Small tool rooms and regrinding shops send blunt end mills, drills, reamers and lathe tools away because they have no machine for them. They need a universal tool and cutter grinder that stands on a bench. One trained person works it by hand, by eye and by dial, and sharpens ten to twenty cutters an hour. The work is ground dry, so abrasive dust settles on everything. We expect to sell 300 machines a year.

Customers keep their own dividing heads and tool holders. These bolt into a 12 mm T-slot to DIN 650, and their centres stand 135 mm above the table. Customers also keep their cup wheels: 125 mm diameter, 32 mm bore, 10 mm back, up to 50 mm wide. The supply is 380 V three-phase with neutral. The wheel must be guarded, and an emergency stop is required.

| Need | Target or limit |
|---|---|
| Clamping surface | at least 550 x 110 mm |
| Work and attachment | 25 kg |
| Force at the wheel | 50 N |
| Stroke along the table | at least 280 mm |
| Infeed travel | at least 130 mm |
| Infeed reading | 0.025 mm or finer |
| Wheel axis above table | from 115 mm or lower to 210 mm or higher |
| Wheel direction in plan | any |
| Wheel tilt | at least 35° each way |
| Taper setting of the work | at least 5° each way |
| Rim speed, 125 mm wheel | 20 to 27 m/s |
| Spindle nose run-out | at most 0.01 mm |
| Hand force to feed the work or set the height | at most 30 N |
| Area on the bench | at most 550 x 500 mm |
| Mass | at most 210 kg |
| After a power cut or emergency stop | no start until the operator switches again |
| Cost to make | aim below 2,000 euros |

# The design

The forces are small: 50 N at the wheel and 25 kg on the table. What matters is that nothing gives by more than a few microns, that the hand feels little drag, and that the wheel reaches a cutter from any side.

**What moves, the work or the wheel**

Stroke and infeed go to the table, because the operator has to feel the cutter against the wheel. Height could go there too, on a knee. But the two table plates, 680 x 130 x 65 mm together, come to 41 kg before pockets (7.2 g/cm³). With 25 kg of work the knee would lift 66 kg, and the saddle as well. I estimate the wheel head and its arm at 31 kg, so the wheel goes up and down on a column.

The column stands beside the cross ways in the same base casting. Behind them, even with the ways cut to 360 mm for the shortest allowed infeed, ways and a 128 mm column boss take 488 of the 500 mm. The rigid cover that follows the saddle would then run into the column. Side by side, the base is 494 x 450 mm. As a solid block 88 mm high it would weigh 141 kg, so it is a box, open below, with 12 mm walls and deck and ribs between.

The column is 80 mm C45 with a 42 mm bore, which holds the lift screw. With the wheel at its highest, 295 mm above the boss, 50 N bends it by 50 x 295³ / (3 x 205,000 x 1.86 x 10⁶) = 0.001 mm. The wheel stands 275 mm to the side, so the same force also twists the column, which moves the wheel by another 13,750 x 295 / (79,000 x 3.72 x 10⁶) x 275 = 0.004 mm. A solid 40 mm column would give 0.07 mm in all, far more than one step of the infeed.

**A table that must not tip**

The table runs 160 mm each way from the middle of the saddle, and the guide blocks sit only 128.5 mm out. Table and work, about 65 kg, therefore pass outside the blocks. The far pair is pulled upward by 638 x 31.5 / 257 = 78 N, and by more when the work stands at the table's end. Gravity vee ways of that length would lift there. Two bought size 15 profile rails hold in both directions and roll easily. Rails 650 mm long leave 6 mm beyond the blocks at each end of travel.

A 4 mm lead screw would need 70 turns for a 280 mm stroke, so the table has a rack. A 17-tooth pinion of module 1.5 moves it 80 mm a turn. With 100 N allowed for seals and grinding, that takes 24.5 N at a grip on 52 mm radius. A 24:34 gear pair in front brings it to 56.5 mm a turn and 17 N, before losses.

The infeed moves by hundredths and can then be locked. A scraped dovetail 120 mm wide with a gib does that. Its Tr16x2 screw and a dial of 100 divisions read 0.02 mm.

For tapers, the upper table swings on a 20 mm pivot and is clamped 258 mm out on each side. An M8x1 screw 303 mm from the pivot sets it by 0.19° a turn.

**A wheel that looks every way**

A wheel on the motor's own shaft would be simplest. At 2,800 rpm a 125 mm wheel runs at only 18.3 m/s, and a size 71 motor, 129 mm across, would stand out past the wheel and hit the work. So the 550 W motor sits above a slim spindle and drives it by a Z belt, 67:52. That gives 3,608 rpm and 23.6 m/s. The motor plate slides 10 mm each way to fit and tighten the belt.

The head turns on the end of an arm, which tilts on the lift housing. The turning axis is 196 mm from the tilt face. The corner of a 32 mm wide wheel sweeps √(144² + 62.5²) = 157 mm, and the tilt joint begins at 162 mm. A longer arm would clear wider wheels, but it would also be more flexible. The arm is ductile iron, about half as stiff again as grey iron. A steel roller between two curved slots lets the head make one whole turn and no more, so the motor cable cannot wind up.

For run-out, the nose has a preloaded pair of 7204 precision bearings, and the rear bearing floats against a wave spring. The spindle is 42CrMo4, with seats and taper ground in one holding. Both housing seats are bored in one set-up. A stepped gap seal keeps dust out of the nose.

The lift carries about 50 kg. With drag on the column I allow 600 N. On Tr20x4, at a friction of 0.15, the torque is 600 x 9 mm x 0.228 = 1.23 N m, or 24 N at the grip. A two-start thread of 8 mm lead would be quicker, but takes about 32 N and might creep down.

**Making 300 a year**

Base, saddle, tables, lift housing, arm and spindle block are sand castings: patterns pay at this number and metal moulds do not. They get draft, fillets, 3 mm or more of machining stock and a stress relief. The wheel hood and the belt cover are sand-cast aluminium; the other covers are laser-cut sheet, folded where they need walls. Shafts, feed screws and scale rings are turned. The cost aim asks for few tools, so the three handwheels are identical and one bakelite mould makes 900 a year. Motor, rails, bearings, belt, levers, lamp and switchgear are bought.

The contactor's coil circuit passes the emergency stop and a contact in each rotary switch that is closed only at STOP. The contactor then holds itself in. After any interruption both switches must go back to STOP first.

**Putting it together**

The switchgear is wired on the plate that closes the electrical part of the base from below. Saddle, rack drive, rails and both tables are built as one unit and slid onto the dovetail, followed by gib, screw and the front plate with the first gear. Then come the column, the lift and the arm. The spindle block is assembled aside and set on the arm over its stop roller. Motor, belt, guards and wheel follow, and the lamp and the hatch cover finish it.

**Check against the brief**

- Clamping surface: met with the dresser taken off, 626 mm from the rounded left end to the glued scale x 130 mm.
- Work of 25 kg and 50 N at the wheel: the column gives 0.005 mm at the wheel; stiffness of the whole machine to be tested.
- Stroke: met, 320 mm. Infeed: met, 150 mm. Reading: met, 0.02 mm.
- Wheel axis above the table: met, 102 to 242 mm.
- Any direction in plan: met with wheels 32 mm wide. Missed with 50 mm wheels, whose corner sweeps 174 mm and meets the tilt joint; they must come off to pass it. Before release the arm must grow by 174 - 157 = 17 mm, to 213 mm, and get a stiffer section, since the length alone would bring the head's first vibration closer to the spindle's 60 Hz.
- Tilt: met, 40° each way, but with the wheel tilted fully down over the table, the lowest 50 to 65 mm of the lift are lost, depending on the wheel's width. Taper: met, 8° each way, but the fine screw covers only 1.5° and its bracket slides off for more. Near full infeed, a table swung far can meet the column or, at the lowest heights, the lift housing.
- Rim speed: met, 23.6 m/s.
- Run-out: to be tested.
- Hand force: 24 N calculated at the lift, the heaviest, but not shown for its top. Only 98 mm of the housing still hold the column there, so the overhanging head drags more. That drag must be worked out before release: above 760 N in all the grip needs over 30 N, and column and housing must become taller. Then to be tested.
- Bench area: met, the base stands on 494 x 450 mm; the table, 870 mm long over its end covers, the handwheels and the cover behind the saddle overhang it. Mass: met on an estimate of 188 kg.
- No restart: provided by the circuit, to be tested.
- Cost: not costed, which must be done before release. The sand castings, the common handwheel and the standard motor serve it.
- Guard: the hood covers half the rim of wheels up to 50 mm wide. Whether its 4 mm walls hold a burst wheel has still to be calculated, and they must be thickened if not.
- Dust: felts wipe the cross ways and the column, and the spindle's bearings are sealed; wear to be tested.
- Ten to twenty cutters an hour: to be timed on the first machine.
- Customers' equipment and supply: met, with a 12 mm slot to DIN 650, a 32 mm seat for wheels with a 10 mm back, and a 380 V plug with neutral.

Two weak spots must go before release. The emergency stop is on the left wall, out of sight from the front. It must move to the front, in plain view and clear of the handwheels, with a new seat in the casting. Its yellow ring is 45 mm across, and no place there is free for it: the 49 mm between the two rotary switches lie largely under the traverse handwheel, and to their left the boss of the front anchor leaves less than 30 mm. The left switch has to move to the right, and the wiring of both has to be laid out anew. The spindle has no brake. The motor must be braked at every stop, emergency stops included; the brake's room in the base and the wheel's hold on the spindle have to be checked. The model has none of these changes yet: it still has the 196 mm arm, the emergency stop on the left wall and no brake. Two doubts stay open as well. The wheel hood passes the tilt joint by little more than 1 mm, which a sand casting's tolerance can use up, so the underside of its lug must be machined back. I estimate the head's first vibration at 70 to 87 Hz, not far above the spindle's 60 Hz, so the arm's new section must raise it, and the first machine needs a tap test.

design.py (build123d, millimetres) builds the pieces and their assembly, and ends with product, the parts list, where each made piece names the folder of its shop programs. Its other words: bodies: what moves as one, the first standing still; joins: how the copies of a body hold; joints: a tree, each at 0 in the pose drawn; after: joints that move first; stops: copies that meet at the end of a range; couples: gears, screws, belts and cables; followers: pushed along until they touch; springs: their two ends; cables: drawn only; order: each copy with the way it comes from, and how far; show: about six seconds of the product at work; along: threaded on before the wire is fixed; pushed: stays until it is moved on; in_place: wound, tied or threaded where it sits; carries: the load of its use; yearly: how many are made in a year; spec: the ratings, loads, sizes and flows of such a product; turn: leaves its place by turning; lead: screwed in along its way; drives: what moves each axis; tools: tool points with their payload; harnesses: wires and cables with their ends, holds and runs, cut to length; tolerances: datums, sizes and fits that matter, by piece. Part 1 of 7:

FILE: design.py
from itertools import chain, pairwise
from math import acos, asin, cos, degrees, hypot, pi, radians, sin, tan

from build123d import *


UP, DOWN, LEFT, RIGHT, FRONT, BACK = (0, 0, 1), (0, 0, -1), (-1, 0, 0), (1, 0, 0), (0, -1, 0), (0, 1, 0)
ORIGIN, SIDES = (0, 0, 0), (-1, 1)
CUT, BASED = Mode.SUBTRACT, (Align.CENTER, Align.CENTER, Align.MIN)

# Fits and standard fastenings
SLIP, RUN, PRESS, SHRINK = 0.03, 0.05, 0.03, 0.1
PITCH = {2.5: 0.45, 3: 0.5, 4: 0.7, 5: 0.8, 6: 1, 8: 1.25, 10: 1.5, 12: 1.75, 14: 2, 16: 2}
CLEAR = {4: 4.5, 5: 5.5, 6: 6.6, 8: 9, 10: 11, 14: 15.5}
COUNTERBORE = {4: 8, 5: 9.5, 6: 11, 8: 14}
CAP_HEAD = {4: (7, 3), 5: (8.5, 4), 6: (10, 5), 8: (13, 6), 10: (16, 8), 12: (18, 10)}  # ISO 4762: across, key
BUTTON_HEAD = {4: (7.6, 2.2, 2.5), 5: (9.5, 2.75, 3), 8: (14, 4.4, 5)}  # ISO 7380: across, high, key
HEX_HEAD = {6: (10, 4), 8: (13, 5.3), 14: (21, 8.8)}  # ISO 4017: flats, high
HEX_NUT = {4: (7, 3.2), 6: (10, 5.2), 8: (13, 6.8), 10: (16, 8.4)}  # ISO 4032: flats, high
LOCK_T = {4: 0.5, 5: 0.6, 8: 0.8}  # DIN 6798 A lock washers: thick
LOCK_WASHER = {4: (4.3, 8), 5: (5.3, 10), 8: (8.4, 15)}  # bore, across
CIRCLIP = {12: (1, 1.8, 3.3, 1.7), 45: (1.75, 4.7, 6.7, 2.5)}  # DIN 471: thick, back, lug, eye
CIRCLIP_GROOVE = {12: (11.5, 1.1), 45: (42.5, 1.85)}  # across, wide
T_SLOT = {10: (16, 7, 17), 12: (19, 8, 20)}  # DIN 650: head room wide, high, floor
KEY_CHAMFER = {4: 0.25, 5: 0.4}  # DIN 6885
RIVET_D, RIVET_L, DRILL_ANGLE = 2, 5, 140
TICK_CUTTER, TICK_DEPTH, TICK_LENGTHS, DIAL_TICKS, RING_TICKS = 1, 0.2, (3, 5), 100, 180
SCALE_T, BEND_RELIEF = 0.8, 0.8
TR_ANGLE, TR_ROOM, TR_PLAY = 30, 0.25, 0.15  # ISO 2904 trapezoidal thread: between the flanks, at the crests, along the axis
STOCK, DRAFT, LOW_DRAFT, CAST_FILLET = 3, 2, 1.1, 3  # sand castings
RIM_STOCK = 5  # on an open rim, which carries the gate and its blend

# Base: its origin is the middle of the lower front edge
BASE_W, BASE_H = 494, 88
BASE_D, DECK, BASE_WALL = 450, 12, 12
CEILING = BASE_H - DECK
BAY_X, BAY_Y = (BASE_WALL - BASE_W / 2, 20), (BASE_WALL, BASE_D - BASE_WALL)  # electrical bay
CELLS_X, CELLS_Y = ((30, 121), (129, 235)), ((12, 148), (156, 294), (302, 438))  # rooms between the ribs
BAY_RECESS, BAY_LIP, BAY_COVER_T, BAY_RIB_Z, ANCHOR_BOSS = 6, 5, 2, 38, 28
BAY_SCREWS = [(-231, 60), (-231, 242), (-231, 398), (18, 75), (18, 195), (18, 398)]
HATCH_AT, HATCH_W, HATCHES_Y, HATCH_COVER, HATCH_CORNER, HATCH_SEAT_Z = (-50, 251), 108, ((106, 278), (322, 396)), (132, 314), 10, 86  # over the switchgear and over the terminals
HATCH_SCREWS = [*((x, y) for x in (-60, 60) for y in (-85, 0, 85)), *((x, y) for x in (-30, 30) for y in (-151, 151))]
GASKET_W, GASKET_T, GASKET_NIP = 12, 1.5, 0.25  # the cover squeezes the gasket, which is drawn at its free size
ANCHORS = [(x, y) for x in (-228, 228) for y in (19, 431)]  # M10 from below
EYE_HOLES = [(-175, 226), (125, 403)]  # M16 for lifting eyes, the rear one
EYE_BOSS_Z = CEILING - 26  # the underside of their bosses
SIDE_EYE, EYE_SEAT = (20, 60), (36, 3)  # M16 in the right wall for the third sling; it is lifted with the saddle back and the way cover off
SWITCH_X, SWITCH_Z, SWITCH_W, SWITCH_SCREWS, SWITCH_HOLE, SEAT = (-153, -40), 42.5, 64, 48, 48, 4.5
KNOB_Z, KNOB_SCREW_Z = 11.5, 18
SWITCH_L = 78
DATA_PLATE, DATA_AT = (72, 30), (206, 18.5)
PANEL_T, WINDOW_DEPTH = 2, 16
INLET_PANEL, INLET_AT, INLET_HOLES = (124, 58), (-42, 44), ((-32, 16.2), (28, 22.5))  # rear wall
BUTTON_PANEL, BUTTON_AT, BUTTON_HOLES = (166, 62), (157, 41), ((-54, 22.5), (43, 30.5))  # left wall: the emergency stop nearest the operator, the main switch last
MUSHROOM, MAIN_SWITCH_W, MAIN_SWITCH_D, MAIN_SWITCH_L, PADLOCK_HOLE = (40, 20), 48, 30, 46, (6, 12)
DEVICE_NOTCH, NOTCH_ROOM = {22.5: (3.2, 24.3), 30.5: (4.8, 33)}, 0.2  # IEC 60947-5-1, for the key that keeps a device from turning in its hole: wide, high over the hole
FUSES_AT, FUSE_D, FUSE_THREAD_L, FUSE_L = [(x, y) for x in (-19, 3) for y in (-11, 11)], 14, 10, 40  # on the button panel: three phases, then control
INLET_STUD, BUTTON_STUD, LUG_T, STOP_RING = (0, 9), (17, 17), 0.8, (22.5, 45, 0.5)  # the panels' earth studs and lugs; the emergency stop's yellow ring
DIN_AT, DIN_L, UNIT_PITCH, STRIP_AT, STRIP_RAIL_L = (-55, 192), 178, 48, (-64, 362), 85  # both rails stand on the bay's cover, under the hatches
EARTH_AT, EARTH_LEDGE = (-6, 362, 66), (22, 52)  # in the rear hatch, on a ledge: its width and its underside
DIN_H, STRIP_PITCH, STRIP_UNIT, STRIP_BAR, STRIP_WIRE_Z, END_CLAMP = 7.5, 5.2, (44, 36), (41, 2.6, 6), 20.5, (6, 44, 28)
STRIP = {"motor": "LLLE", "mains": "LLLNE", "lamp": "LNE", "bond": "E"}  # line, neutral and earth terminals from the left
PLUG_AT, PLUG_D, CORD_D, MOTOR_CABLE_D = (110, BASE_D + 240), 66, 8.8, 6.4
CORD_LOOP = [(-80, 620), (-150, 690), (-230, 640), (-230, 540), (-150, 500), (-68, 500), (100, 500), (220, 530), (250, 620)]  # as it lies on the bench
TIE_MOUNTS = {"left front": (-113, 168), "left rear": (-113, 268), "right front": (0, 168), "right rear": (0, 268)}
CONDUIT_AT, LAMP_GLAND_AT, DECK_CLIPS, LAMP_CABLE_D = (-170, 415), (-45, 422), [(40, 432), (90, 432)], 5.7  # the cable passes behind the rear lifting eye

# Cross slide: the saddle's origin lies on its ways, under the table's centre line
SADDLE_X, TABLE_Y, WAYS_Z = 125, 115, 96
CROSS_TRAVEL, CROSS_LEAD, CROSS_SCREW_D = (-85, 65), 2, 16
WAYS_Y, WAYS_LEAD, CROSS_STOP_D = (0, 380), (5.5, 2), 12  # the ways start at the front wall, with a ramp for the felts
DOVETAIL_W, DOVETAIL_H, DOVETAIL_ANGLE, GIB_T = 120, 20, 60, 7
CHANNEL_W, CHANNEL_Z, CROSS_NUT_Y, CROSS_NUT_SCREWS = 62, 90, 88, (42, 24)
CROSS_STOP, CROSS_STOP_GROOVE, CROSS_THREAD_L, CROSS_NUT_FOOT, CROSS_NUT_W, CROSS_NUT_BEVEL = (-42, 85), (CROSS_STOP_D + 2, 8), 206, (CHANNEL_W - RUN, 40, 10), 28, 4  # the channel locates the nut's foot
SADDLE_W, SADDLE_Y, SADDLE_H = 190, (-133, 192), 54
WING_L, WING_Y, WING_Z, BLOCK_SEAT_Y = 406, (-64, 68), (42, 58), (-62, 66)
CROSS_SCREW_Z = 24
CROSS_NUT_AXIS = WAYS_Z + CROSS_SCREW_Z - CHANNEL_Z
ROOF, TUNNEL, GIB_FACE_X, OIL_GROOVE = DOVETAIL_H + 1, (40, 40), 92, (194, 4, 1)
GIB_SCREWS_Y, CROSS_LOCK_Y, GIB_SCREW_Z, GIB_SEAT_X, GIB_SEATS, GIB_SCREW_L = (-20, 44, 108, 172), 76, 10, 58, (6.2, 8.5), 45
WAY_OILERS, OILER_D, OILER_L, OIL_HOLE = [(-74, -69), (86, -69)], 8, 8, 5
SCREW_OILER, FLANK_OILERS = (5, -100), [(-57.5, 85), (57.5, 85)]
OILERS = [*WAY_OILERS, SCREW_OILER, *FLANK_OILERS]
WAY_GALLERY_Z, OIL_OUTLET_Y = 30, -10  # outlets and grooves lie on the ways over the whole travel
SCREW_GALLERY_Z, DRIPS_Y, DRIP_D, OIL_PLUG = 46, (-80, -40, 0, 40), 2.5, (6, 6)  # a drip for each nut's length of the screw
WAY_FELT, WAY_FELTS_X = (5, 4), ((-93, -49.5), (56.5, GIB_FACE_X))  # across the front end of each flat
WIPER_H, FELT_T, WIPER_NIP, WIPER_PLATE_T, WIPER_SCREWS = 44, 4, 0.4, 1.5, [(-80, 14), (-35, 32), (35, 32), (80, 14)]
WAY_COVER, WAY_COVER_T, WAY_COVER_Y, WAY_COVER_NOSE = (198, 257, 47), 2, 100, (82, 100, 30)  # wide, long, deep; its skirts pass over the gib's nuts
WAY_COVER_SCREWS = [(x, 9) for x in (-88, 0, 88)]
APRON_X, APRON_Z, APRON_T = (-197, 96), (1, 52), 12
APRON_FRONT = SADDLE_Y[0] - APRON_T
APRON_NOTCH_X, APRON_NOTCH_Z, APRON_NOTCH_R = (29.5, 60.5), 22, 3.5  # they pass over the dovetail's ridges
APRON_SCREW_X, APRON_DOWEL_X, APRON_SCREW_Z = 78.5, 57, 42
STOP_BLOCK, STOP_AT, STOP_SCREW_X = (35, 14, 49), (5, -74), 9
GEAR_COVER, GEAR_COVER_SKIRT, GEAR_COVER_T, GEAR_COVER_AT = (110, 40, 21), 18.5, 1.2, (-142, -134.5)
GEAR_COVER_SCREWS = [(-45, -6), (38, -6)]
GEAR_PAN, GEAR_PAN_T, GEAR_PAN_NOTCH, GEAR_PAN_SCREWS = (103, 53, 38), 2, (45, 22.5), (11, 40)  # long, high, deep; the notch passes round the lug of the pinion shaft
GEAR_PAN_SIDE = GEAR_COVER_AT[1] + GEAR_COVER[1] - APRON_FRONT

# Traverse gearing
MODULE, BACKLASH, GEAR_FACE, GEAR_HUB, GEAR_HUB_D, GEAR_BORE, GEAR_PIN_D = 1.5, 0.1, 12, 10, 20, 12, 4
HAND_TEETH, WHEEL_TEETH, PINION_TEETH, RACK_TEETH = 24, 34, 17, 78
HAND_X, GEAR_Z = -172, 39
PINION_X = HAND_X + MODULE * (HAND_TEETH + WHEEL_TEETH) / 2
IDLER_Z = GEAR_Z + MODULE * PINION_TEETH
GEAR_Y, PINION_Y = -131, -11
LUG_Y = (GEAR_Y + GEAR_FACE + GEAR_HUB + 0.2, PINION_Y - 0.2)
IDLER_BRACKET, IDLER_SCREW_X, IDLER_BORE, IDLER_STUD_D, STUD_PRESS, PINION_BUSH_D = (64, 11, 16), 25, 10, 8, 0.04, 16
IDLER_BUSH_D = 14
TRAVERSE_A_DEGREE = pi * MODULE * PINION_TEETH / 360

# Size 15 profile rails with flange blocks
RAIL_L, RAIL_W, RAIL_SPAN, RAIL_PITCH, RAIL_HOLES = 650, 15, 75, 60, 11
BLOCK_SPAN, BLOCK_W, BLOCK_H, BLOCK_HOLES = -2 * PINION_X, 47, 24, (30, 38)
DATUM_H, BLOCK_DATUM_Y, RAIL_DATUM_Y = 2.5, (RAIL_SPAN + BLOCK_W) / 2, (22, (RAIL_SPAN - RAIL_W) / 2)  # edges that align the rear rail and its blocks
BLOCK_PORT_X, OIL_PORT, WING_OILER_X = 25.5, 3, WING_L / 2 - 0.5  # each block is oiled through the port in its seat, from an oiler in the tip of the saddle's wing

# Tables: the origin is the middle of the slide table's underside
TABLE_X, TABLE_Z = 20, WAYS_Z + WING_Z[1] + BLOCK_H
TABLE_L, TABLE_W, SLIDE_H, SWIVEL_H = 680, 130, 33, 32
TABLE_TOP = SLIDE_H + SWIVEL_H
TRAVERSE, TABLE_SWING = (-55, 265), 8
BUFFER, BUFFER_Y, BUFFER_Z, BUFFER_POST, POST_FOOT, POST_SCREW_X = (20, 15, 10), 77, 21, (24, 20), (64, 10), 26  # rubber end stops behind the table: across, long, stud
TABLE_LUG, TABLE_LUG_Z, TABLE_LUG_SCREWS = (32, 20, 17), 22.5, 16
TABLE_LUG_X = (TRAVERSE[1] - TRAVERSE[0] + BUFFER_POST[0] + TABLE_LUG[0]) / 2 + BUFFER[1]
BUFFER_AXIS = TABLE_Z + BUFFER_Z - WAYS_Z - SADDLE_H
SWIVEL_R, SWIVEL_GAP, TABLE_BOLT_R, PIVOT_D = 322, 2, 258, 20
TABLE_SLOT, DOG_SLOT, BOLT_WELL_D, TABLE_CHAMFER = 12, 10, 28, 1
SWIVEL_SLOT, SWIVEL_NUT_D, NUT_ROOM, NUT_SEAT_Z, BOLT_SEAT_Z = 12, 20, (17, TABLE_SWING + 0.4), SLIDE_H - 10, 7
SLOT_LIP, NUT_CLIP_Z, SWIVEL_NUT_Z = 6.5, 6.8, (-6.5, 9.5)  # from the nut's seat
SLIDE_RELIEF, SWIVEL_CELLS_X, SWIVEL_CELL = ((60, 225), 80, 6), ((30, 125), (135, 230)), ((24, 51), 14)
TABLE_TICKS, TABLE_INDEX_TICKS = [(angle, SWIVEL_R - (5 if angle % 5 else 9), SWIVEL_R) for angle in range(-10, 11)], [(0, 0, 7)]
END_SCREWS, END_COVER_SCREWS = (664, 62), (104, 10)
END_COVER_L, END_COVER_T, END_COVER_DROP, END_COVER_DEPTHS, END_COVER_KNEE = 95, 2, 1, (25, 15), 35
DOG_SLOT_Z, SKIRT_H, SKIRT_T = 18, 33, 3
SKIRT_TOP = DOG_SLOT_Z - 5
SKIRT_SCREWS_X, SKIRT_SCREW_DROP, SKIRT_SINK_D = range(-300, 301, 100), 7.5, 9
RACK_W, RACK_SCREWS_X = 12, (-165, -55, 55, 165)
RACK_GROOVE = (382, RACK_W + 1, 10)
RACK_X, RACK_Y = SADDLE_X + PINION_X - TABLE_X - 22 * pi * MODULE, PINION_Y + GEAR_FACE / 2
RACK_Z = WAYS_Z + IDLER_Z + MODULE * PINION_TEETH / 2 - TABLE_Z
DOG_W, DOG_T, DOG_Z, PLUNGER_Z, PLUNGER_OUT, CUSHION = 36, 12, (-38, 7), -29, 7, 3
TONGUE_W, TONGUE_H, STUD_HOLE = 9.8, 2.5, 8.2
DOG_X = {side: SADDLE_X + STOP_AT[0] - TABLE_X + side * ((STOP_BLOCK[0] + DOG_W) / 2 + PLUNGER_OUT) for side in SIDES}
PLUNGER_D, PLUNGER_IN, DOG_BORE, DOG_PIN, DOG_PIN_D, DOG_CHAMFER = 6, 15, 30, (10, 2.7), 2, 0.8
SETTER_X, SETTER_W, SETTER_T, SETTER_SCREW_Z, SETTER_KNOB_D, SETTER_KNOB_Z = 303, 30, 15, 32, 40, (23, 35)
SETTER_FORK_T, SETTER_FORK_W, SETTER_FORK_X, SETTER_COLLAR_D, SETTER_TURNS, SETTER_IN = 4, 8.5, -8, 14, 8, 16  # the screw runs in the swivel table and is held in the bracket's fork
DRESSER_X, DRESSER_SOLE, DRESSER_FOOT, DRESSER_SEAT_D = -100, ((-29.5, 21.5), (-39, 45)), 15, 21
DRESSER_BOSS, DRESSER_BOSS_R, PEN_D, PEN_Y = (-10.5, 104), 14, 10, 23

# Handwheels and feed screw ends: z runs outward from the screw's thrust collar
HANDWHEEL_D, HANDWHEEL_H, GRIP_R, BUSH_D, DIAL_SEAT, BUSH_L = 125, 31, 52, 24, 10, 32
BUSH_BORE, WHEEL_KEY, WHEEL_KEY_FLOOR, BUSH_KEY_FLOOR = 12, 4, 3.5, 7.8  # DIN 6885
BUSH_FLATS, BUSH_FLATS_Z = 20, (16, 26)  # they key the bush in the moulding
GRIP_INSERT = (9, 11)
GRIP_TURN = {"cross": 132, "traverse": 128, "lift": -49}
JOURNAL_D, THRUST_D, THRUST_H, THRUST_WALL, FEED_NUT_H, COLLAR_H = 15, 28, 9, 10, 5, 5  # 51102 and KM2
FEED_BUSH_D, THRUST_SEAT_D, COLLAR_D = 19, THRUST_D + 0.2, 26
FEED_NUT_Z = 2 * THRUST_H + THRUST_WALL
FEED_UNDERCUT = (FEED_NUT_Z - 0.5, FEED_NUT_Z + 1.5)  # the journal runs on under the outer thrust washer
SHOULDER_Z = FEED_NUT_Z + 2 * FEED_NUT_H + 1
DIAL_Z, DIAL_H, DIAL_SCREW_Z, LIFT_DIAL_D = 30.5, 18, 13.5, 100
CROSS_DIAL_D, DIAL_THREAD_R, INDEX_COLLAR_H, INDEX_SCREW_X = 58, 22, 11, 21.5
SLEEVE_D, SLEEVE_OUT, SLEEVE_HEAD_D, SLEEVE_OILER_Z, SLEEVE_GROOVE = 20, 20, 35, 8, (17, 5)

# Column and lift
COLUMN_X, COLUMN_Y, COLUMN_D = -183, 320, 80
COLUMN_Z, COLUMN_BORE, COLUMN_CORE_D, BOSS_TOP, COLUMN_SWING = (90, 470), 42, 60, 190, 45
COLUMN_STOP_Z, COLUMN_CLAMPS_Z, PAD_HOLE, PAD_L, PAD_GUIDE = 120, (145, 172), 8.5, 6, 4
COLUMN_GROOVE, COLUMN_PIN, COLUMN_PIN_ANGLE, NUT_SEAT_D, NUT_PILOT_D = (70, 12), (6, 12), COLUMN_SWING + 12.5, 68, 45
COLUMN_TICKS = [(2.5 * k - 90, COLUMN_D / 2, COLUMN_D / 2 + (5 if k % 4 else 9)) for k in range(-18, 19)]
LIFT_TRAVEL, LIFT_LEAD, LIFT_SCREW_D = (-90, 50), 4, 20
HOUSING_Z, HOUSING_W, HOUSING_H, HOUSING_CORNER, CAP_H, CAP_BOSS_H, CAP_CHAMFER = 322, 120, 243, 3, 15, 10, 0.8
CAP_SCREWS, LIFT_COLLAR_Z, KEY_L, KEY_W, KEY_Z = 92, 238, 30, 12, 34
KEY_TAPER, KEY_SHIFT, KEY_IN, KEY_SHANK = 1 / 20, 3, 4.5, (10, 19)  # the key's two halves slide on each other until they fill the keyway
KEY_FLANGE, KEY_SCREWS, KEY_WINDOW = (56, 26, 6), (26, 38), (44, 24)
LIFT_NUT_TOP = HOUSING_Z + LIFT_COLLAR_Z - COLLAR_H + LIFT_TRAVEL[0]
LIFT_NUT_L, LIFT_NUT_FLANGE, LIFT_NUT_CIRCLE, STOP_COLLAR_THREAD, LIFT_CENTRE_D = 40, 10, 56, 14, 10
LIFT_THREAD_L = LIFT_TRAVEL[1] - LIFT_TRAVEL[0] + LIFT_NUT_L
COLUMN_WIPER_D, COLUMN_WIPER_Z, FELT_NIP = 87, (2, 6), 1.5  # groove and column squeeze the felt, which is drawn at its free size
COLUMN_OILERS, GREASE_PLUG_Z = [(-22, 85), (22, 85)], 190  # at the rear: for the column on each side of its keyway, and for the lift screw
LIFT_LOCK_Z, LIFT_LOCK_L, NAME_PLATE, NAME_PLATE_Z = 77, 35, (103, 72), 192
LIFT_GIB_W, LIFT_GIB_Z, LIFT_GIB_BACK, LIFT_GIB_SEAT, LIFT_GIB_ROOM = 20, (66, LIFT_COLLAR_Z), -46, -44, 1.5  # opposite the head, it holds the housing upright, so that the lock has no play to take up
LIFT_GIB_SCREWS_Z, LIFT_GIB_SCREW_L, LIFT_GIB_OILER_Z = range(92, 228, 45), 25, 205  # the lowest screw stays below the column's top over the whole lift

# Arm: its origin is the middle of the tilt face
TILT_X, TILT_Z, TILT_SWING = 79, 54, 40
JOINT_D, RING_SEAT_D, RING_H, DISC_T, TILT_NECK = 107, 101, 12, 34, (105, 5)
SPIGOT_D, TILT_SPIGOT, HEAD_SPIGOT, TILT_PIN_R, TILT_GROOVE = 40, 5, 10, 38, (9, 7)
ARM_L, ARM_Z, ARM_FACE_Z, ARM_ROUND = 196, (-45, -16), -13, 8
TILT_SEAT, HEAD_SEAT = (25, DISC_T - 2), (24, ARM_Z[0] + 2)  # spot faces for the washers: across, level
TILT_INDEX_ANGLE, SWIVEL_INDEX_ANGLE, INDEX_PLATE, INDEX_RIVETS, INDEX_TICK = 110, 10, (20, 8), 13, (-1, 4)

# Wheel head: its origin is the middle of the swivel face
HEAD_W, HEAD_Z, SPINDLE_Z, HEAD_SWING = 90, (23, 124), 72, (-240, 120)
HEAD_Y, NOSE_CAP_DRAW = (-61, 106), 1  # wheel and belt cover both pass the tilt joint; the nose cap bears on the bearings, clear of the block
NOSE_Y = HEAD_Y[0] - NOSE_CAP_DRAW
ROLLER_D, ROLLER_R, ROLLER_SWING, ROLLER_ROOM = 10, 36, 15, 0.5  # the swivel's stop: it moves in a short slot of the arm, so the head makes one whole turn and no more
SPINDLE_Y, SPINDLE_D, BEARING_D, BEARING_W, SPACER_D, SPACER_L = -58, 20, 47, 14, 26, 118  # a sealed 7204 pair at the nose
REAR_BEARING_D, REAR_BEARING_W, REAR_BALLS = 42, 12, (31, 6.35)  # 6004, with its balls' circle and size
HEAD_CORE_D, CHAMBER_D, CHAMBER_Y = 36, 46, (-18, 76)  # the cored chamber between the seats
REAR_BEARING_Z = -2 * BEARING_W - SPACER_L - REAR_BEARING_W
WAVE_SPRING, WAVES, WAVE_GAP = (35, 41, 0.5), 3, 2  # bore, across, thick; 80 N as fitted
REAR_SPIGOT = HEAD_Y[1] - SPINDLE_Y + REAR_BEARING_Z - WAVE_GAP
SPINDLE_NUT, REAR_CAP_BOSS, REAR_CAP_ROOM = (32, 9.6, 26), (44, 8.5), 6  # GUK M20x1: across, high, face
SPINDLE_THREAD_Z = (REAR_BEARING_Z - 11, REAR_BEARING_Z - 1)
TAPER_Z, TAPER_D, DRIVE_PIN_Z, PULLEY_SEAT = (33, 58), (20, 15), 30.5, (-204, -174)  # nose taper 1:5
PULLEY_BORES, PULLEY_L, PULLEY_HUB_D, PULLEY_RIM_W, PULLEY_SCREW_Z = (14, 16), 30, 38, 16, (5, 25)  # on the motor, on the spindle
PULLEY_KEY, PULLEY_KEY_L, PULLEY_KEY_ROOM, MOTOR_KEY_FLOOR, SPINDLE_KEY_FLOOR, KEYWAY_ROOT = 5, 25, 2.3, 4, 5, 0.5  # DIN 6885
DRIVE_PIN, NOSE_THREAD_L = (4, 3), 16  # the pin's diameter and its foot; the nose cap passes over it
SPINDLE_COLLAR, NOSE_FILLET, BEARING_SEATS = (27, 26), 0.8, ((REAR_BEARING_Z, REAR_BEARING_Z + REAR_BEARING_W + 8), (-2 * BEARING_W - 8, 0))
BEARING_CAP_D, BEARING_CAP_T, BEARING_CAP_CIRCLE, NECK_D = 68, 7, 57, 45
SEAL_GAP, SEAL_END_GAP, BAFFLE = 0.25, 1, (1.5, 7)  # gap seals, round and along the spindle; the baffle lies so far behind the nose pair and is so long
WHEEL_D, WHEEL_H, WHEEL_BORE, WHEEL_BACK, WHEEL_RIM, WHEEL_Z = 125, 32, 32, 10, 10, 54
FLANGE_D, FLANGE_CIRCLE, SPINDLE_TURN = 52, 24, 102
HUB_SLOT = (DRIVE_PIN[0] + 0.1, DRIVE_PIN_Z + 3)  # width and floor
HUB_Z, HUB_D, SPANNER_HOLE, HUB_FLANGE_T, FLANGE_T, FLANGE_LIP = (28.5, WHEEL_Z + WHEEL_BACK + 2), 36, (6, 7), 10, 14, (8, 3)
NECK_Z = [z - SEAL_END_GAP + NOSE_Y - SPINDLE_Y for z in (HUB_Z[0], WHEEL_Z - HUB_FLANGE_T)]  # where the nose cap lies over the hub
GUARD_R, GUARD_L, GUARD_Y, GUARD_EDGE, CAST_WALL, GUARD_SWING = 86, 62, -107, 1, 4, (-240.5, 52.5)  # it covers a wheel up to 50 wide
ROD_AT, ROD_D, GUARD_LUG, THUMB_Z = (94, 7.5), 12, (28, 24), 33
GUARD_BACK_R, GUARD_BACK_T, GUARD_PILLAR_L, GUARD_PILLARS = (FLANGE_D / 2 + 2, GUARD_R - 2), 2, 25, [(64, 7), (-16, 45)]
ROD_KEYWAY, THUMB_L = (3, 6.2, 10), 20  # for the thumb screw's tip, so that the guard can't turn onto the wheel: floor, wide, long
GUARD_ARM_T, ROD_HOLE, CLAMP_EAR, CLAMP_SLIT, CLAMP_SCREW_X = 10, 10.2, (44, 22), 2, -38
GUARD_ARM_Y = NOSE_Y - BEARING_CAP_T
ROD_SHOULDER = GUARD_ARM_Y - GUARD_ARM_T - GUARD_Y
ROD_L = ROD_SHOULDER + GUARD_L
ROD_KEYWAY_Z = ROD_SHOULDER + THUMB_Z + 1
MOTOR_PLATE_W, MOTOR_PLATE_Y, MOTOR_PLATE_Z, MOTOR_PLATE_T = 139, (-44, 86), 135, 12
TAKE_UP, CHEEK, CHEEK_BOLTS, CHEEK_BOLT_Z, PLATE_SCREWS = 10, (12, 76, 60), 44, 100, 56  # the plate's cheeks slide so far down to fit the belt, and up to tighten it
JACK_AT, JACK_LUG, JACK_SEAT, JACK_L = (-58, 78), (24, 97, 115), (18, 113), 50  # the lug's width, underside and top; the locknut's seat
MOTOR_H, MOTOR_FEET, MOTOR_FOOT_Y, MOTOR_FOOT_T, MOTOR_Y = 71, (112, 90), -90, 10, 111  # IEC 71 feet
MOTOR_W, MOTOR_CORNER, COWL_Y, COWL_SCREWS = 129, 24, (-222, -200, -150), 99
TERMINAL_BOX, TERMINAL_Y, TERMINAL_TOP, FITTING_Z, LID_SCREWS = 88, -104, 78, 64, 76
MOTOR_Z = MOTOR_PLATE_Z + MOTOR_PLATE_T + MOTOR_H
BELT_CENTRES = MOTOR_Z - SPINDLE_Z
MOTOR_RPM, MOTOR_WATTS, MOTOR_PULLEY, SPINDLE_PULLEY, BELT_Y = 2800, 550, 67, 52, MOTOR_Y + 18  # the spindle's 60 Hz lie under the head's first mode, 70 to 87 Hz over the lift
BELT_COVER_R, BELT_COVER_CENTRES, BELT_PLATE_T, PILLAR_L, PILLARS = (41, 53), BELT_CENTRES + 6, 1.5, 45, [(-13, 44), (13, 44)]
CONDUIT_D = 16
CLIP_SCREW_Y, CLIP_LEG, CLIP_LEAN = 12, 14, 12

# Lamp
LAMP_AT, LAMP_BRACKET_T, LAMP_BOLTS, BRACKET_CLIP = (287, 415), 6, [(-110, -13), (-66, -13)], (-72, 17)
SHADE_RIM, SHADE_TOP, SHADE_D, SHADE_NECK_D, SHADE_BOWL, SHADE_JOINT = (231, 488, 554), (298, 563, 650), 136, 62, 65, 85
BULB_SEAT, BULB_CAP = 32, (26.4, 24, 3.63)  # E27: across, long, pitch
NECK_PATH = [(293, 427, 198), (310, 443, 249), (338, 461, 303), (362, 479, 365), (373, 497, 431), (361, 513, 495), (336, 524, 547)]
GOOSENECK_D, GOOSENECK_RIB = 22, 4.5


# Modelling helpers

def facing(at, way=UP, turn=0):
    """A place whose z axis points the given way."""
    return Plane(at, x_dir=BACK if way[0] else RIGHT, z_dir=way).location * Rot(0, 0, turn)


def polar(r, angle):
    return r * cos(radians(angle)), r * sin(radians(angle))


def corners(length, width, x=0, y=0):
    return [(x + i * length / 2, y + j * width / 2) for i in SIDES for j in SIDES]


def bolt_circle(d, count, start=0):
    return [polar(d / 2, start + 360 * k / count) for k in range(count)]


def level(points, z):
    return [(x, y, z) for x, y in points]


def span(size, middle=0):
    return middle - size / 2, middle + size / 2


def row(count, pitch):
    return [(k - (count - 1) / 2) * pitch for k in range(count)]


def outline(points):
    """A closed sketch through (u, v), or (u, v, corner radius)."""
    with BuildSketch() as sketch:
        with BuildLine():
            Polyline(*[point[:2] for point in points], close=True)
        make_face()
        for u, v, radius in (point for point in points if len(point) == 3):
            fillet(sketch.vertices().sort_by_distance((u, v, 0))[0], radius)
    return sketch.sketch


def rounded(us, vs, radius):
    return [(us[0], vs[0], radius), (us[1], vs[0], radius), (us[1], vs[1], radius), (us[0], vs[1], radius)]


def prism(points, axis, ends, mode=Mode.ADD):
    """Extrudes an outline along an axis: (y, z) along X, (x, z) along Y, (x, y) along Z."""
    plane, way = {"X": (Plane.YZ, RIGHT), "Y": (Plane.XZ, BACK), "Z": (Plane.XY, UP)}[axis]
    extrude(Pos(Vector(way) * ends[0]) * (plane * outline(points)), ends[1] - ends[0], dir=way, mode=mode)


def drafted(points, ends, edge=0.0, mode=Mode.ADD, plane=Plane.XY, angle=DRAFT):
    """A cast form, from an outline or a sketch, that narrows by the draft from its first end to its second, where edge rounds it."""
    form = Solid.extrude((outline(points) if isinstance(points, list) else points).face(), (0, 0, abs(ends[1] - ends[0])))
    form = form.draft(form.faces().sort_by(Axis.Z)[1:-1], Plane.XY, angle)
    if edge:
        form = form.fillet(edge, form.edges().group_by(Axis.Z)[-1])
    add(plane.offset(ends[0]).location * (form if ends[1] > ends[0] else form.mirror(Plane.XY)), mode=mode)


def cast_halves(points, width, plane, edge=CAST_FILLET):
    """A cast form that is parted in its middle."""
    for end in span(width):
        drafted(points, (0, end), edge, plane=plane, angle=LOW_DRAFT)


def cast_round(d, ends, at=Location(), edge=0.0):
    """A boss that is parted along its axis and drawn along the place's x; both ends have draft, and edge rounds the second."""
    (low, high), drop = ends, d * tan(radians(LOW_DRAFT))
    side_view = Plane.XZ * outline([(0, low), (d, low + drop), (d, high - drop), (0, high), (-d, high - drop), (-d, low + drop)])
    boss = (Solid.make_cylinder(d / 2, high - low, Plane.XY.offset(low)) & extrude(side_view, d, both=True, mode=Mode.PRIVATE)).solid()
    if edge:
        boss = boss.fillet(edge, [rim for rim in boss.edges().filter_by(GeomType.ELLIPSE) if rim.center().Z > (low + high) / 2])
    add(at * boss)


def blend(part, radius, xs, ys, zs, inside=True):
    """Fillets the sharp inside corners of a casting that lie in a box, or its outside corners."""
    normals = {}
    for face in part.faces():
        for edge in face.edges():
            if all(low < at < high for at, (low, high) in zip(edge @ 0.5, (xs, ys, zs))):
                normals.setdefault(edge, []).append(face.normal_at(edge @ 0.5))
    fillet([edge for edge, pair in normals.items() if pair[0].dot(pair[-1]) < 0.9 and part.is_inside(edge @ 0.5 + (pair[0] - pair[-1]) * 0.1) == inside], radius)


def lathe(points, edge=0.0, at=Location(), mode=Mode.ADD):
    """Revolves an anticlockwise (r, z) outline; edge chamfers its square outer corners."""
    profile = []
    for before, point, after in zip([points[-1], *points], points, [*points[1:], points[0]]):
        here = Vector(point[:2])
        a, b = here - Vector(before[:2]), Vector(after[:2]) - here
        square = a.normalized().cross(b.normalized()).Z > 0.99
        if edge and square and len(point) == 2 and point[0] and min(a.length, b.length) > 2 * edge:
            profile += [tuple(here - a.normalized() * edge)[:2], tuple(here + b.normalized() * edge)[:2]]
        else:
            profile.append(point)
    revolve(at * (Plane.XZ * outline(profile)), Axis.Z.located(at), mode=mode)


def steps(start, *lands, bore=0):
    """The outline of a stepped shaft from z = start; each land is (diameter, z of its end)."""
    points, z = [(bore / 2, start)], start
    for d, end in lands:
        points += [(d / 2, z), (d / 2, end)]
        z = end
    return [*points, (bore / 2, z)]


def slab(xs, ys, zs, mode=Mode.ADD):
    with Locations((min(xs), min(ys), min(zs))):
        Box(*(abs(b - a) for a, b in (xs, ys, zs)), align=Align.MIN, mode=mode)


def bosses(d, length, places=(ORIGIN,), way=UP, mode=Mode.ADD):
    with Locations(*[place if isinstance(place, Location) else facing(place, way) for place in places]):
        Cylinder(d / 2, length, align=BASED, mode=mode)


def holes(d, depth, places=(ORIGIN,), way=DOWN):
    bosses(d, depth, places, way, CUT)


def drill_tip(d, at, way=DOWN):
    lathe([(0, 0), (d / 2, 0), (0, d / 2 / tan(radians(DRILL_ANGLE / 2)))], at=facing(at, way), mode=CUT)


def tapped(d, depth, places=(ORIGIN,), way=DOWN):
    """Blind threads, drilled three pitches deeper."""
    holes(d, depth, places, way)
    holes(round(d - PITCH[d], 1), depth + 3 * PITCH[d], places, way)


def reamed(d, depth, places=(ORIGIN,), way=DOWN):
    """Blind fits, drilled 2 deeper."""
    holes(d, depth, places, way)
    holes(d - 0.2, depth + 2, places, way)


def counterbored(d, sunk, depth, places=(ORIGIN,), way=DOWN):
    holes(CLEAR[d], depth, places, way)
    holes(COUNTERBORE[d], sunk, places, way)


def slot(length, width, depth, at, mode=CUT):
    """A round-ended slot along the place's x axis, deep along its z axis."""
    with BuildSketch(Plane(at)) as sketch:
        SlotOverall(length, width)
    extrude(sketch.sketch, depth, mode=mode)


def curved_slot(r, width, depth, swing, at):
    """A round-ended slot about the place's z axis and deep along it, so many degrees each way from its x axis."""
    with BuildSketch(Plane(at)) as sketch:
        SlotArc(Edge.make_three_point_arc(*[polar(r, angle) for angle in (-swing, 0, swing)]), width)
    extrude(sketch.sketch, depth, dir=Plane(at).z_dir, mode=CUT)


def tr_root(d, lead, inside=False):
    """The diameter and the width of a trapezoidal groove's floor."""
    depth = lead / 4 + TR_ROOM
    width = lead / 2 - 2 * depth * tan(radians(TR_ANGLE / 2))
    return (d + 2 * TR_ROOM, round(width, 2)) if inside else (d - lead - 2 * TR_ROOM, round(width + TR_PLAY, 2))


def tr_thread(d, lead, ends, inside=False, screw=Location()):
    """Cuts a right-hand trapezoidal thread between two heights of the screw's place."""
    root_d, width = tr_root(d, lead, inside)
    root, mouth = root_d / 2, (d - lead) / 2 - 0.2 if inside else d / 2 + 0.2
    flare = width / 2 + abs(mouth - root) * tan(radians(TR_ANGLE / 2))
    section = Plane.XZ * outline([(root, -width / 2), (mouth, -flare), (mouth, flare), (root, width / 2)])
    turn = Solid.sweep(section.face(), Edge.make_helix(lead, lead, root), is_frenet=True)
    with Locations(*[screw * Pos(0, 0, (k + inside / 2) * lead) for k in range(round(ends[0] / lead) - 2, round(ends[1] / lead) + 1)]):
        add(turn, mode=CUT)


def hexagon(flats, ends, mode=Mode.ADD):
    prism(bolt_circle(flats / cos(radians(30)), 6), "Z", ends, mode)


def hex_blank(flats, height):
    hexagon(flats, (0, height))
    bevel = min(0.08 * flats, height / 3)
    lathe([(0, 0), (flats / 2, 0), (0.6 * flats, bevel), (0.6 * flats, height - bevel), (flats / 2, height), (0, height)], mode=Mode.INTERSECT)


def t_slot(size):
    """(across, depth) round a DIN 650 slot."""
    wide, high, floor = T_SLOT[size]
    half = [(size / 2, 0), (size / 2, floor - high), (wide / 2, floor - high), (wide / 2, floor)]
    return half + [(-u, v) for u, v in reversed(half)]


def rim_ticks(d, count):
    """Engraves a rim upward from z = 0; every fifth tick is long."""
    places = level(bolt_circle(d + TICK_CUTTER - 2 * TICK_DEPTH, count, 90), 0)
    holes(TICK_CUTTER, TICK_LENGTHS[0], places, UP)
    holes(TICK_CUTTER, TICK_LENGTHS[1], places[::5], UP)


def face_ticks(ticks):
    """Engraves a scale plate; each tick is (angle, inner radius, outer radius)."""
    for angle, inner, outer in ticks:
        with Locations(Rot(0, 0, angle) * Pos((inner + outer) / 2, 0, SCALE_T)):
            Box(outer - inner, 0.3, 0.6, mode=CUT)


def channel(us, depths, t):
    """The section of a sheet folded down at both ends, with its top at 0 and an inside radius of one thickness."""
    (a, b), (left, right) = us, depths
    return [(a, -left), (a + t, -left), (a + t, -t, t), (b - t, -t, t), (b - t, -right), (b, -right), (b, 0, 2 * t), (a, 0, 2 * t)]


def angle_section(length, depth, t):
    """The section of a sheet folded up at its start, with an inside radius of one thickness."""
    return [(0, 0, 2 * t), (length, 0), (length, t), (t, t, t), (t, depth), (0, depth)]


def device_notch(d, t, x=0):
    """The notch in a panel's hole of diameter d."""
    width, height = DEVICE_NOTCH[d]
    slab(span(width, x), (0, height - d / 2), (0, t), CUT)


def device_key(d, t):
    """The key on a device's neck, which lies in that notch."""
    width, height = DEVICE_NOTCH[d]
    slab(span(width - 2 * NOTCH_ROOM), (d / 4, height - d / 2 - NOTCH_ROOM), (NOTCH_ROOM - t, 0))


def dovetail_x(z):
    """Half the dovetail's width at a height over the ways."""
    return DOVETAIL_W / 2 - (DOVETAIL_H - z) / tan(radians(DOVETAIL_ANGLE))


def index_rivets(d):
    """The two rivets of an index plate on a round of diameter d, pointing inward."""
    return [Rot(0, 0, side * degrees(INDEX_RIVETS / d)) * facing((0, -d / 2 - SCALE_T, 0), BACK) for side in SIDES]


def panel_screws(size):
    return corners(size[0] - 12, size[1] - 14)


def belt_outline(radii, centres):
    """Two rounds, on the spindle and on the motor, joined by their tangents."""
    lean = degrees(asin((radii[1] - radii[0]) / centres))
    (x0, y0), (x1, y1) = polar(radii[0], -lean), polar(radii[1], -lean)
    y1 += centres
    with BuildSketch() as sketch:
        with BuildLine():
            Line((x0, y0), (x1, y1))
            ThreePointArc((x1, y1), (0, centres + radii[1]), (-x1, y1))
            Line((-x1, y1), (-x0, y0))
            ThreePointArc((-x0, y0), (0, -radii[0]), (x0, y0))
        make_face()
    return sketch.sketch


def gear_outline(teeth):
    """20 degree involute teeth, the first on +x."""
    pitch_r = MODULE * teeth / 2
    base_r, root_r, tip_r = pitch_r * cos(radians(20)), pitch_r - 1.25 * MODULE, pitch_r + MODULE

    def half_angle(r):
        pressure = acos(min(base_r / r, 1))
        return degrees((pi * MODULE / 2 - BACKLASH) / (2 * pitch_r) + tan(radians(20)) - radians(20) - tan(pressure) + pressure)

    start_r = max(base_r, root_r)
    radii = [start_r + (tip_r - start_r) * (k / 4) ** 1.5 for k in range(5)]
    with BuildSketch() as sketch:
        with BuildLine():
            for middle in (360 * k / teeth for k in range(teeth)):
                flanks = [[polar(r, middle + side * half_angle(r)) for r in radii] for side in SIDES]
                roots = [polar(root_r, middle + side * half_angle(root_r)) for side in SIDES]
                for root, flank in zip(roots, flanks):
                    Spline(*flank)
                    if root_r < base_r:
                        Line(root, flank[0])
                ThreePointArc(flanks[0][-1], polar(tip_r, middle), flanks[1][-1])
                ThreePointArc(roots[1], polar(root_r, middle + 180 / teeth), polar(root_r, middle + 360 / teeth - half_angle(root_r)))
        make_face()
    return sketch.sketch


# Places that two pieces share

BLOCK_SCREWS = [hole for x, y in corners(BLOCK_SPAN, RAIL_SPAN) for hole in corners(*BLOCK_HOLES, x, y)]
RAIL_SCREWS_X = row(RAIL_HOLES, RAIL_PITCH)
IDLER_BRACKET_Y = PINION_Y + GEAR_FACE + 0.2 + IDLER_BRACKET[1] / 2
IDLER_SCREWS = [(PINION_X + side * IDLER_SCREW_X, IDLER_BRACKET_Y) for side in SIDES]
MOTOR_BOLTS = corners(*MOTOR_FEET, 0, MOTOR_Y + MOTOR_FOOT_Y)
CHEEK_X, CHEEK_Y = HEAD_W / 2 - CHEEK[0], MOTOR_Y + MOTOR_FOOT_Y
CHEEK_POCKET = rounded(span(CHEEK[1], CHEEK_Y), (MOTOR_PLATE_Z - CHEEK[2] - TAKE_UP - 7, MOTOR_PLATE_Z), 6.5)
MOTOR_PLATE_SCREWS = corners(HEAD_W - CHEEK[0], PLATE_SCREWS, 0, CHEEK_Y)
BEARING_CAP_SCREWS, FLANGE_SCREWS = bolt_circle(BEARING_CAP_CIRCLE, 4, 45), bolt_circle(FLANGE_CIRCLE, 3)
DATA_RIVETS = corners(DATA_PLATE[0] - 6, DATA_PLATE[1] - 6)
COLUMN_RIVETS = corners(100, 100)
LAMP_SCREWS = bolt_circle(42, 4, 45)
LAMP_BRACKET_TAPS = [*LAMP_SCREWS, (BRACKET_CLIP[0], BRACKET_CLIP[1] - CLIP_LEG)]
DATA_PLACE = Rot(-DRAFT, 0, 0) * facing((DATA_AT[0], 0, DATA_AT[1]), FRONT)
INLET_PLACE = facing((INLET_AT[0], BASE_D - SEAT, INLET_AT[1]), BACK)
BUTTON_PLACE = facing((SEAT - BASE_W / 2, *BUTTON_AT), LEFT)
DIN_RAILS = [(facing((*DIN_AT, BAY_RECESS)), DIN_L), (facing((*STRIP_AT, BAY_RECESS), UP, 90), STRIP_RAIL_L)]
DIN_STUDS = [place * Pos(0, y) for place, length in DIN_RAILS for y in span(length - 14)]
HATCH_SEAT = rounded(*[span(size + 2, middle) for size, middle in zip(HATCH_COVER, HATCH_AT)], HATCH_CORNER)
HATCHES = [rounded(span(HATCH_W, HATCH_AT[0]), ys, HATCH_CORNER) for ys in HATCHES_Y]
WAYS_RAMP = [(0, WAYS_Z - WAYS_LEAD[1]), (WAYS_LEAD[0], WAYS_Z), (WAYS_LEAD[0], WAYS_Z + 2 * DOVETAIL_H), (0, WAYS_Z + 2 * DOVETAIL_H)]
OIL_GALLERIES = [*((x, OIL_OUTLET_Y + OIL_HOLE, WAY_GALLERY_Z) for x, _ in WAY_OILERS), (SCREW_OILER[0], DRIPS_Y[-1] + OIL_HOLE, SCREW_GALLERY_Z)]  # where each ends
OIL_OUTLETS = [(x, OIL_OUTLET_Y) for x, _ in WAY_OILERS]
OIL_DRIPS = [(SCREW_OILER[0], y, TUNNEL[1]) for y in DRIPS_Y]
BLOCK_PORTS = corners(BLOCK_SPAN + 2 * BLOCK_PORT_X, RAIL_SPAN)
WING_OILERS = [facing((side * WING_OILER_X, y, sum(WING_Z) / 2), (-side, 0, 0)) for side in SIDES for y in span(RAIL_SPAN)]  # pointing inward
WING_GALLERY_L = WING_OILER_X - BLOCK_SPAN / 2 - BLOCK_PORT_X + OIL_PORT
SLEEVE_OILER = facing((0, SLEEVE_HEAD_D / 2, SLEEVE_OILER_Z), FRONT)
GEAR_PAN_HOLES = [(APRON_X[0], APRON_T / 2, APRON_Z[0] + z) for z in GEAR_PAN_SCREWS]
SPANNER_HOLES = [facing((0, side * FLANGE_D / 2, WHEEL_Z - HUB_FLANGE_T / 2), (0, -side, 0)) for side in SIDES]
APRON_NOTCHES = [rounded(sorted(side * x for x in APRON_NOTCH_X), (-2 * APRON_NOTCH_R, APRON_NOTCH_Z), APRON_NOTCH_R) for side in SIDES]
POST_SCREWS = [(side * POST_SCREW_X, BUFFER_Y) for side in SIDES]
TABLE_LUG_HOLES = [(x, TABLE_W / 2, TABLE_LUG_Z) for side in SIDES for x in span(TABLE_LUG_SCREWS, side * TABLE_LUG_X)]
KEY_HOLES = corners(*reversed(KEY_SCREWS), 0, KEY_Z)
SETTER_HOLE = facing((SETTER_X, -TABLE_W / 2, DOG_SLOT_Z + SETTER_SCREW_Z - SLIDE_H), BACK)
SETTER_RELIEF_Z = SLIDE_H - DOG_SLOT_Z - 1
SWITCH_PLACES = [facing((x, SEAT, SWITCH_Z), FRONT) for x in SWITCH_X]
LIFT_INDEX = Pos(0, 0, CAP_H + CAP_BOSS_H - 4.5)
TILT_INDEX = facing((TILT_X - 4.5, 0, TILT_Z), RIGHT, -TILT_INDEX_ANGLE)
SWIVEL_INDEX = facing((ARM_L, 0, ARM_FACE_Z - 4.5), UP, SWIVEL_INDEX_ANGLE)
BOSS_W = BASE_W + 2 * COLUMN_X
CROSS_NUT_HOLES = level(corners(*CROSS_NUT_SCREWS, SADDLE_X, CROSS_NUT_Y), CHANNEL_Z)
STOP_GROOVE_X = span(CROSS_STOP_GROOVE[0], SADDLE_X + CROSS_STOP[0])
STOP_GROOVE_Y = [TABLE_Y + CROSS_STOP[1] + end + side * CROSS_STOP_D / 2 for end, side in zip(CROSS_TRAVEL, SIDES)]
SADDLE_TOP = [(y, z) for ys, z in (((SADDLE_Y[0], BLOCK_SEAT_Y[0]), SADDLE_H), ((BLOCK_SEAT_Y[0], BLOCK_DATUM_Y), WING_Z[1]), ((BLOCK_DATUM_Y, BLOCK_SEAT_Y[1]), WING_Z[1] + DATUM_H),
                                   ((BLOCK_SEAT_Y[1], SADDLE_Y[1]), SADDLE_H)) for y in ys]
DOVETAIL = [(-dovetail_x(0), 0), (dovetail_x(0) + GIB_T, 0), (dovetail_x(ROOF) + GIB_T, ROOF), (-dovetail_x(ROOF), ROOF)]
DOVETAIL_MOUTH = (-dovetail_x(1), dovetail_x(1) + GIB_T)
PINION_WINDOW = rounded(span(40, PINION_X), (LUG_Y[1], 13), 6.5)
GEAR_ROOM = [(PINION_X - 28, LUG_Y[0]), (-SADDLE_W / 2 - 0.5, LUG_Y[0], 6.5), (-SADDLE_W / 2 - 0.5, LUG_Y[0] - 10)]
COLUMN_PINS = [Rot(0, 0, side * COLUMN_PIN_ANGLE) * facing((0, COLUMN_D / 2 - 0.5, COLUMN_STOP_Z - COLUMN_Z[0]), FRONT) for side in SIDES]

LIFT_NUT_SEAT, LIFT_NUT_SCREWS = LIFT_NUT_TOP - LIFT_NUT_FLANGE - COLUMN_Z[0], bolt_circle(LIFT_NUT_CIRCLE, 4, 45)
NUT_PILOT_Z = LIFT_NUT_SEAT + LIFT_NUT_FLANGE - LIFT_NUT_L - 2
KEYWAY_Z = [HOUSING_Z + KEY_Z - COLUMN_Z[0] + end + side * ((KEY_L + KEY_W) / 2 + KEY_SHIFT + 1) for end, side in zip(LIFT_TRAVEL, SIDES)]
COLUMN_INDEX_Z = span(9, BOSS_TOP - COLUMN_Z[0] + 6)
RACK_POCKET = rounded(span(RACK_GROOVE[0], RACK_X), span(RACK_GROOVE[1], RACK_Y), 6)
PANELS = ((INLET_PLACE, INLET_PANEL), (BUTTON_PLACE, BUTTON_PANEL))
WALL_SEATS = [*((place, (SWITCH_W + 1, SWITCH_W + 1), 3) for place in SWITCH_PLACES), *((place, (length + 2, width + 2), 5) for place, (length, width) in PANELS)]
WALL_WINDOWS = [(place, (length - 26, width - 16), 8) for place, (length, width) in PANELS]


# Base

def bay_outline(gap):  # the recess for the bay's cover, round the two anchor bosses
    (left, right), (front, rear) = [(low - BAY_LIP + gap, high + BAY_LIP - gap) for low, high in (BAY_X, BAY_Y)]
    reach = ANCHOR_BOSS / 2 + gap
    x, near, far = ANCHORS[0][0] + reach, ANCHORS[0][1] + reach, ANCHORS[1][1] - reach
    return [(x, front, 6), (right, front, 10), (right, rear, 10), (x, rear, 6), (x, far, 6), (left, far, 6), (left, near, 6), (x, near, 6)]


def way_section(side):
    """What is cut from the casting beside the dovetail; its root is relieved and its sharp edge keeps a land."""
    relief, land, top = 2, DOVETAIL_H - 2, DOVETAIL_H + 2 * STOCK
    points = [(dovetail_x(0), 0), (SADDLE_W / 2 + STOCK, 0), (SADDLE_W / 2 + STOCK, top), (dovetail_x(land), top), (dovetail_x(land), land),
              (dovetail_x(relief), relief), (dovetail_x(0), relief)]
    return [(SADDLE_X + side * x, WAYS_Z + z) for x, z in points]


def flush_boss(xs, ys, radius, top, wall):  # flush with one wall, and blended into the deck
    with BuildPart() as boss:
        drafted(rounded(xs, ys, radius), (-RIM_STOCK, top))
    with BuildPart() as blended:
        add(boss.part)
        deck = [(low - 5, high + 5) for low, high in (xs, ys)]
        slab(*deck, (CEILING, BASE_H))
        blend(blended.part, CAST_FILLET, *deck, span(1, BASE_H))
        split(bisect_by=wall.offset(8))
        add(boss.part)
    return blended.part


def base_form():
    flare, spread = [height * tan(radians(DRAFT)) for height in (RIM_STOCK, RIM_STOCK + BASE_H)]
    top = WAYS_Z + DOVETAIL_H + STOCK
    with BuildPart() as form:
        drafted(rounded(span(BASE_W + 2 * flare), (-flare, BASE_D + flare), 8), (-RIM_STOCK, BASE_H), 4)
        add(flush_boss(span(SADDLE_W + 2 * spread, SADDLE_X), (-flare, WAYS_Y[1] + spread), 8, top, Plane(ORIGIN, z_dir=BACK)))
        add(flush_boss(span(BOSS_W + 2 * flare, COLUMN_X), span(BOSS_W + 2 * flare, COLUMN_Y), 10, BOSS_TOP + STOCK, Plane.YZ.offset(-BASE_W / 2)))

        # The ways are cast as two ridges on a plinth
        for xs, floor in ((span(CHANNEL_W - 2 * STOCK), CHANNEL_Z), *((span(60, side * (DOVETAIL_W / 2 + STOCK + 30)), WAYS_Z) for side in SIDES)):
            lean = (top - floor - STOCK) * tan(radians(DRAFT))
            gap = [(xs[0], top), (xs[0] + lean, floor + STOCK, CAST_FILLET), (xs[1] - lean, floor + STOCK, CAST_FILLET), (xs[1], top)]
            prism([(SADDLE_X + x, *rest) for x, *rest in gap], "Y", WAYS_Y, CUT)
    return form.part
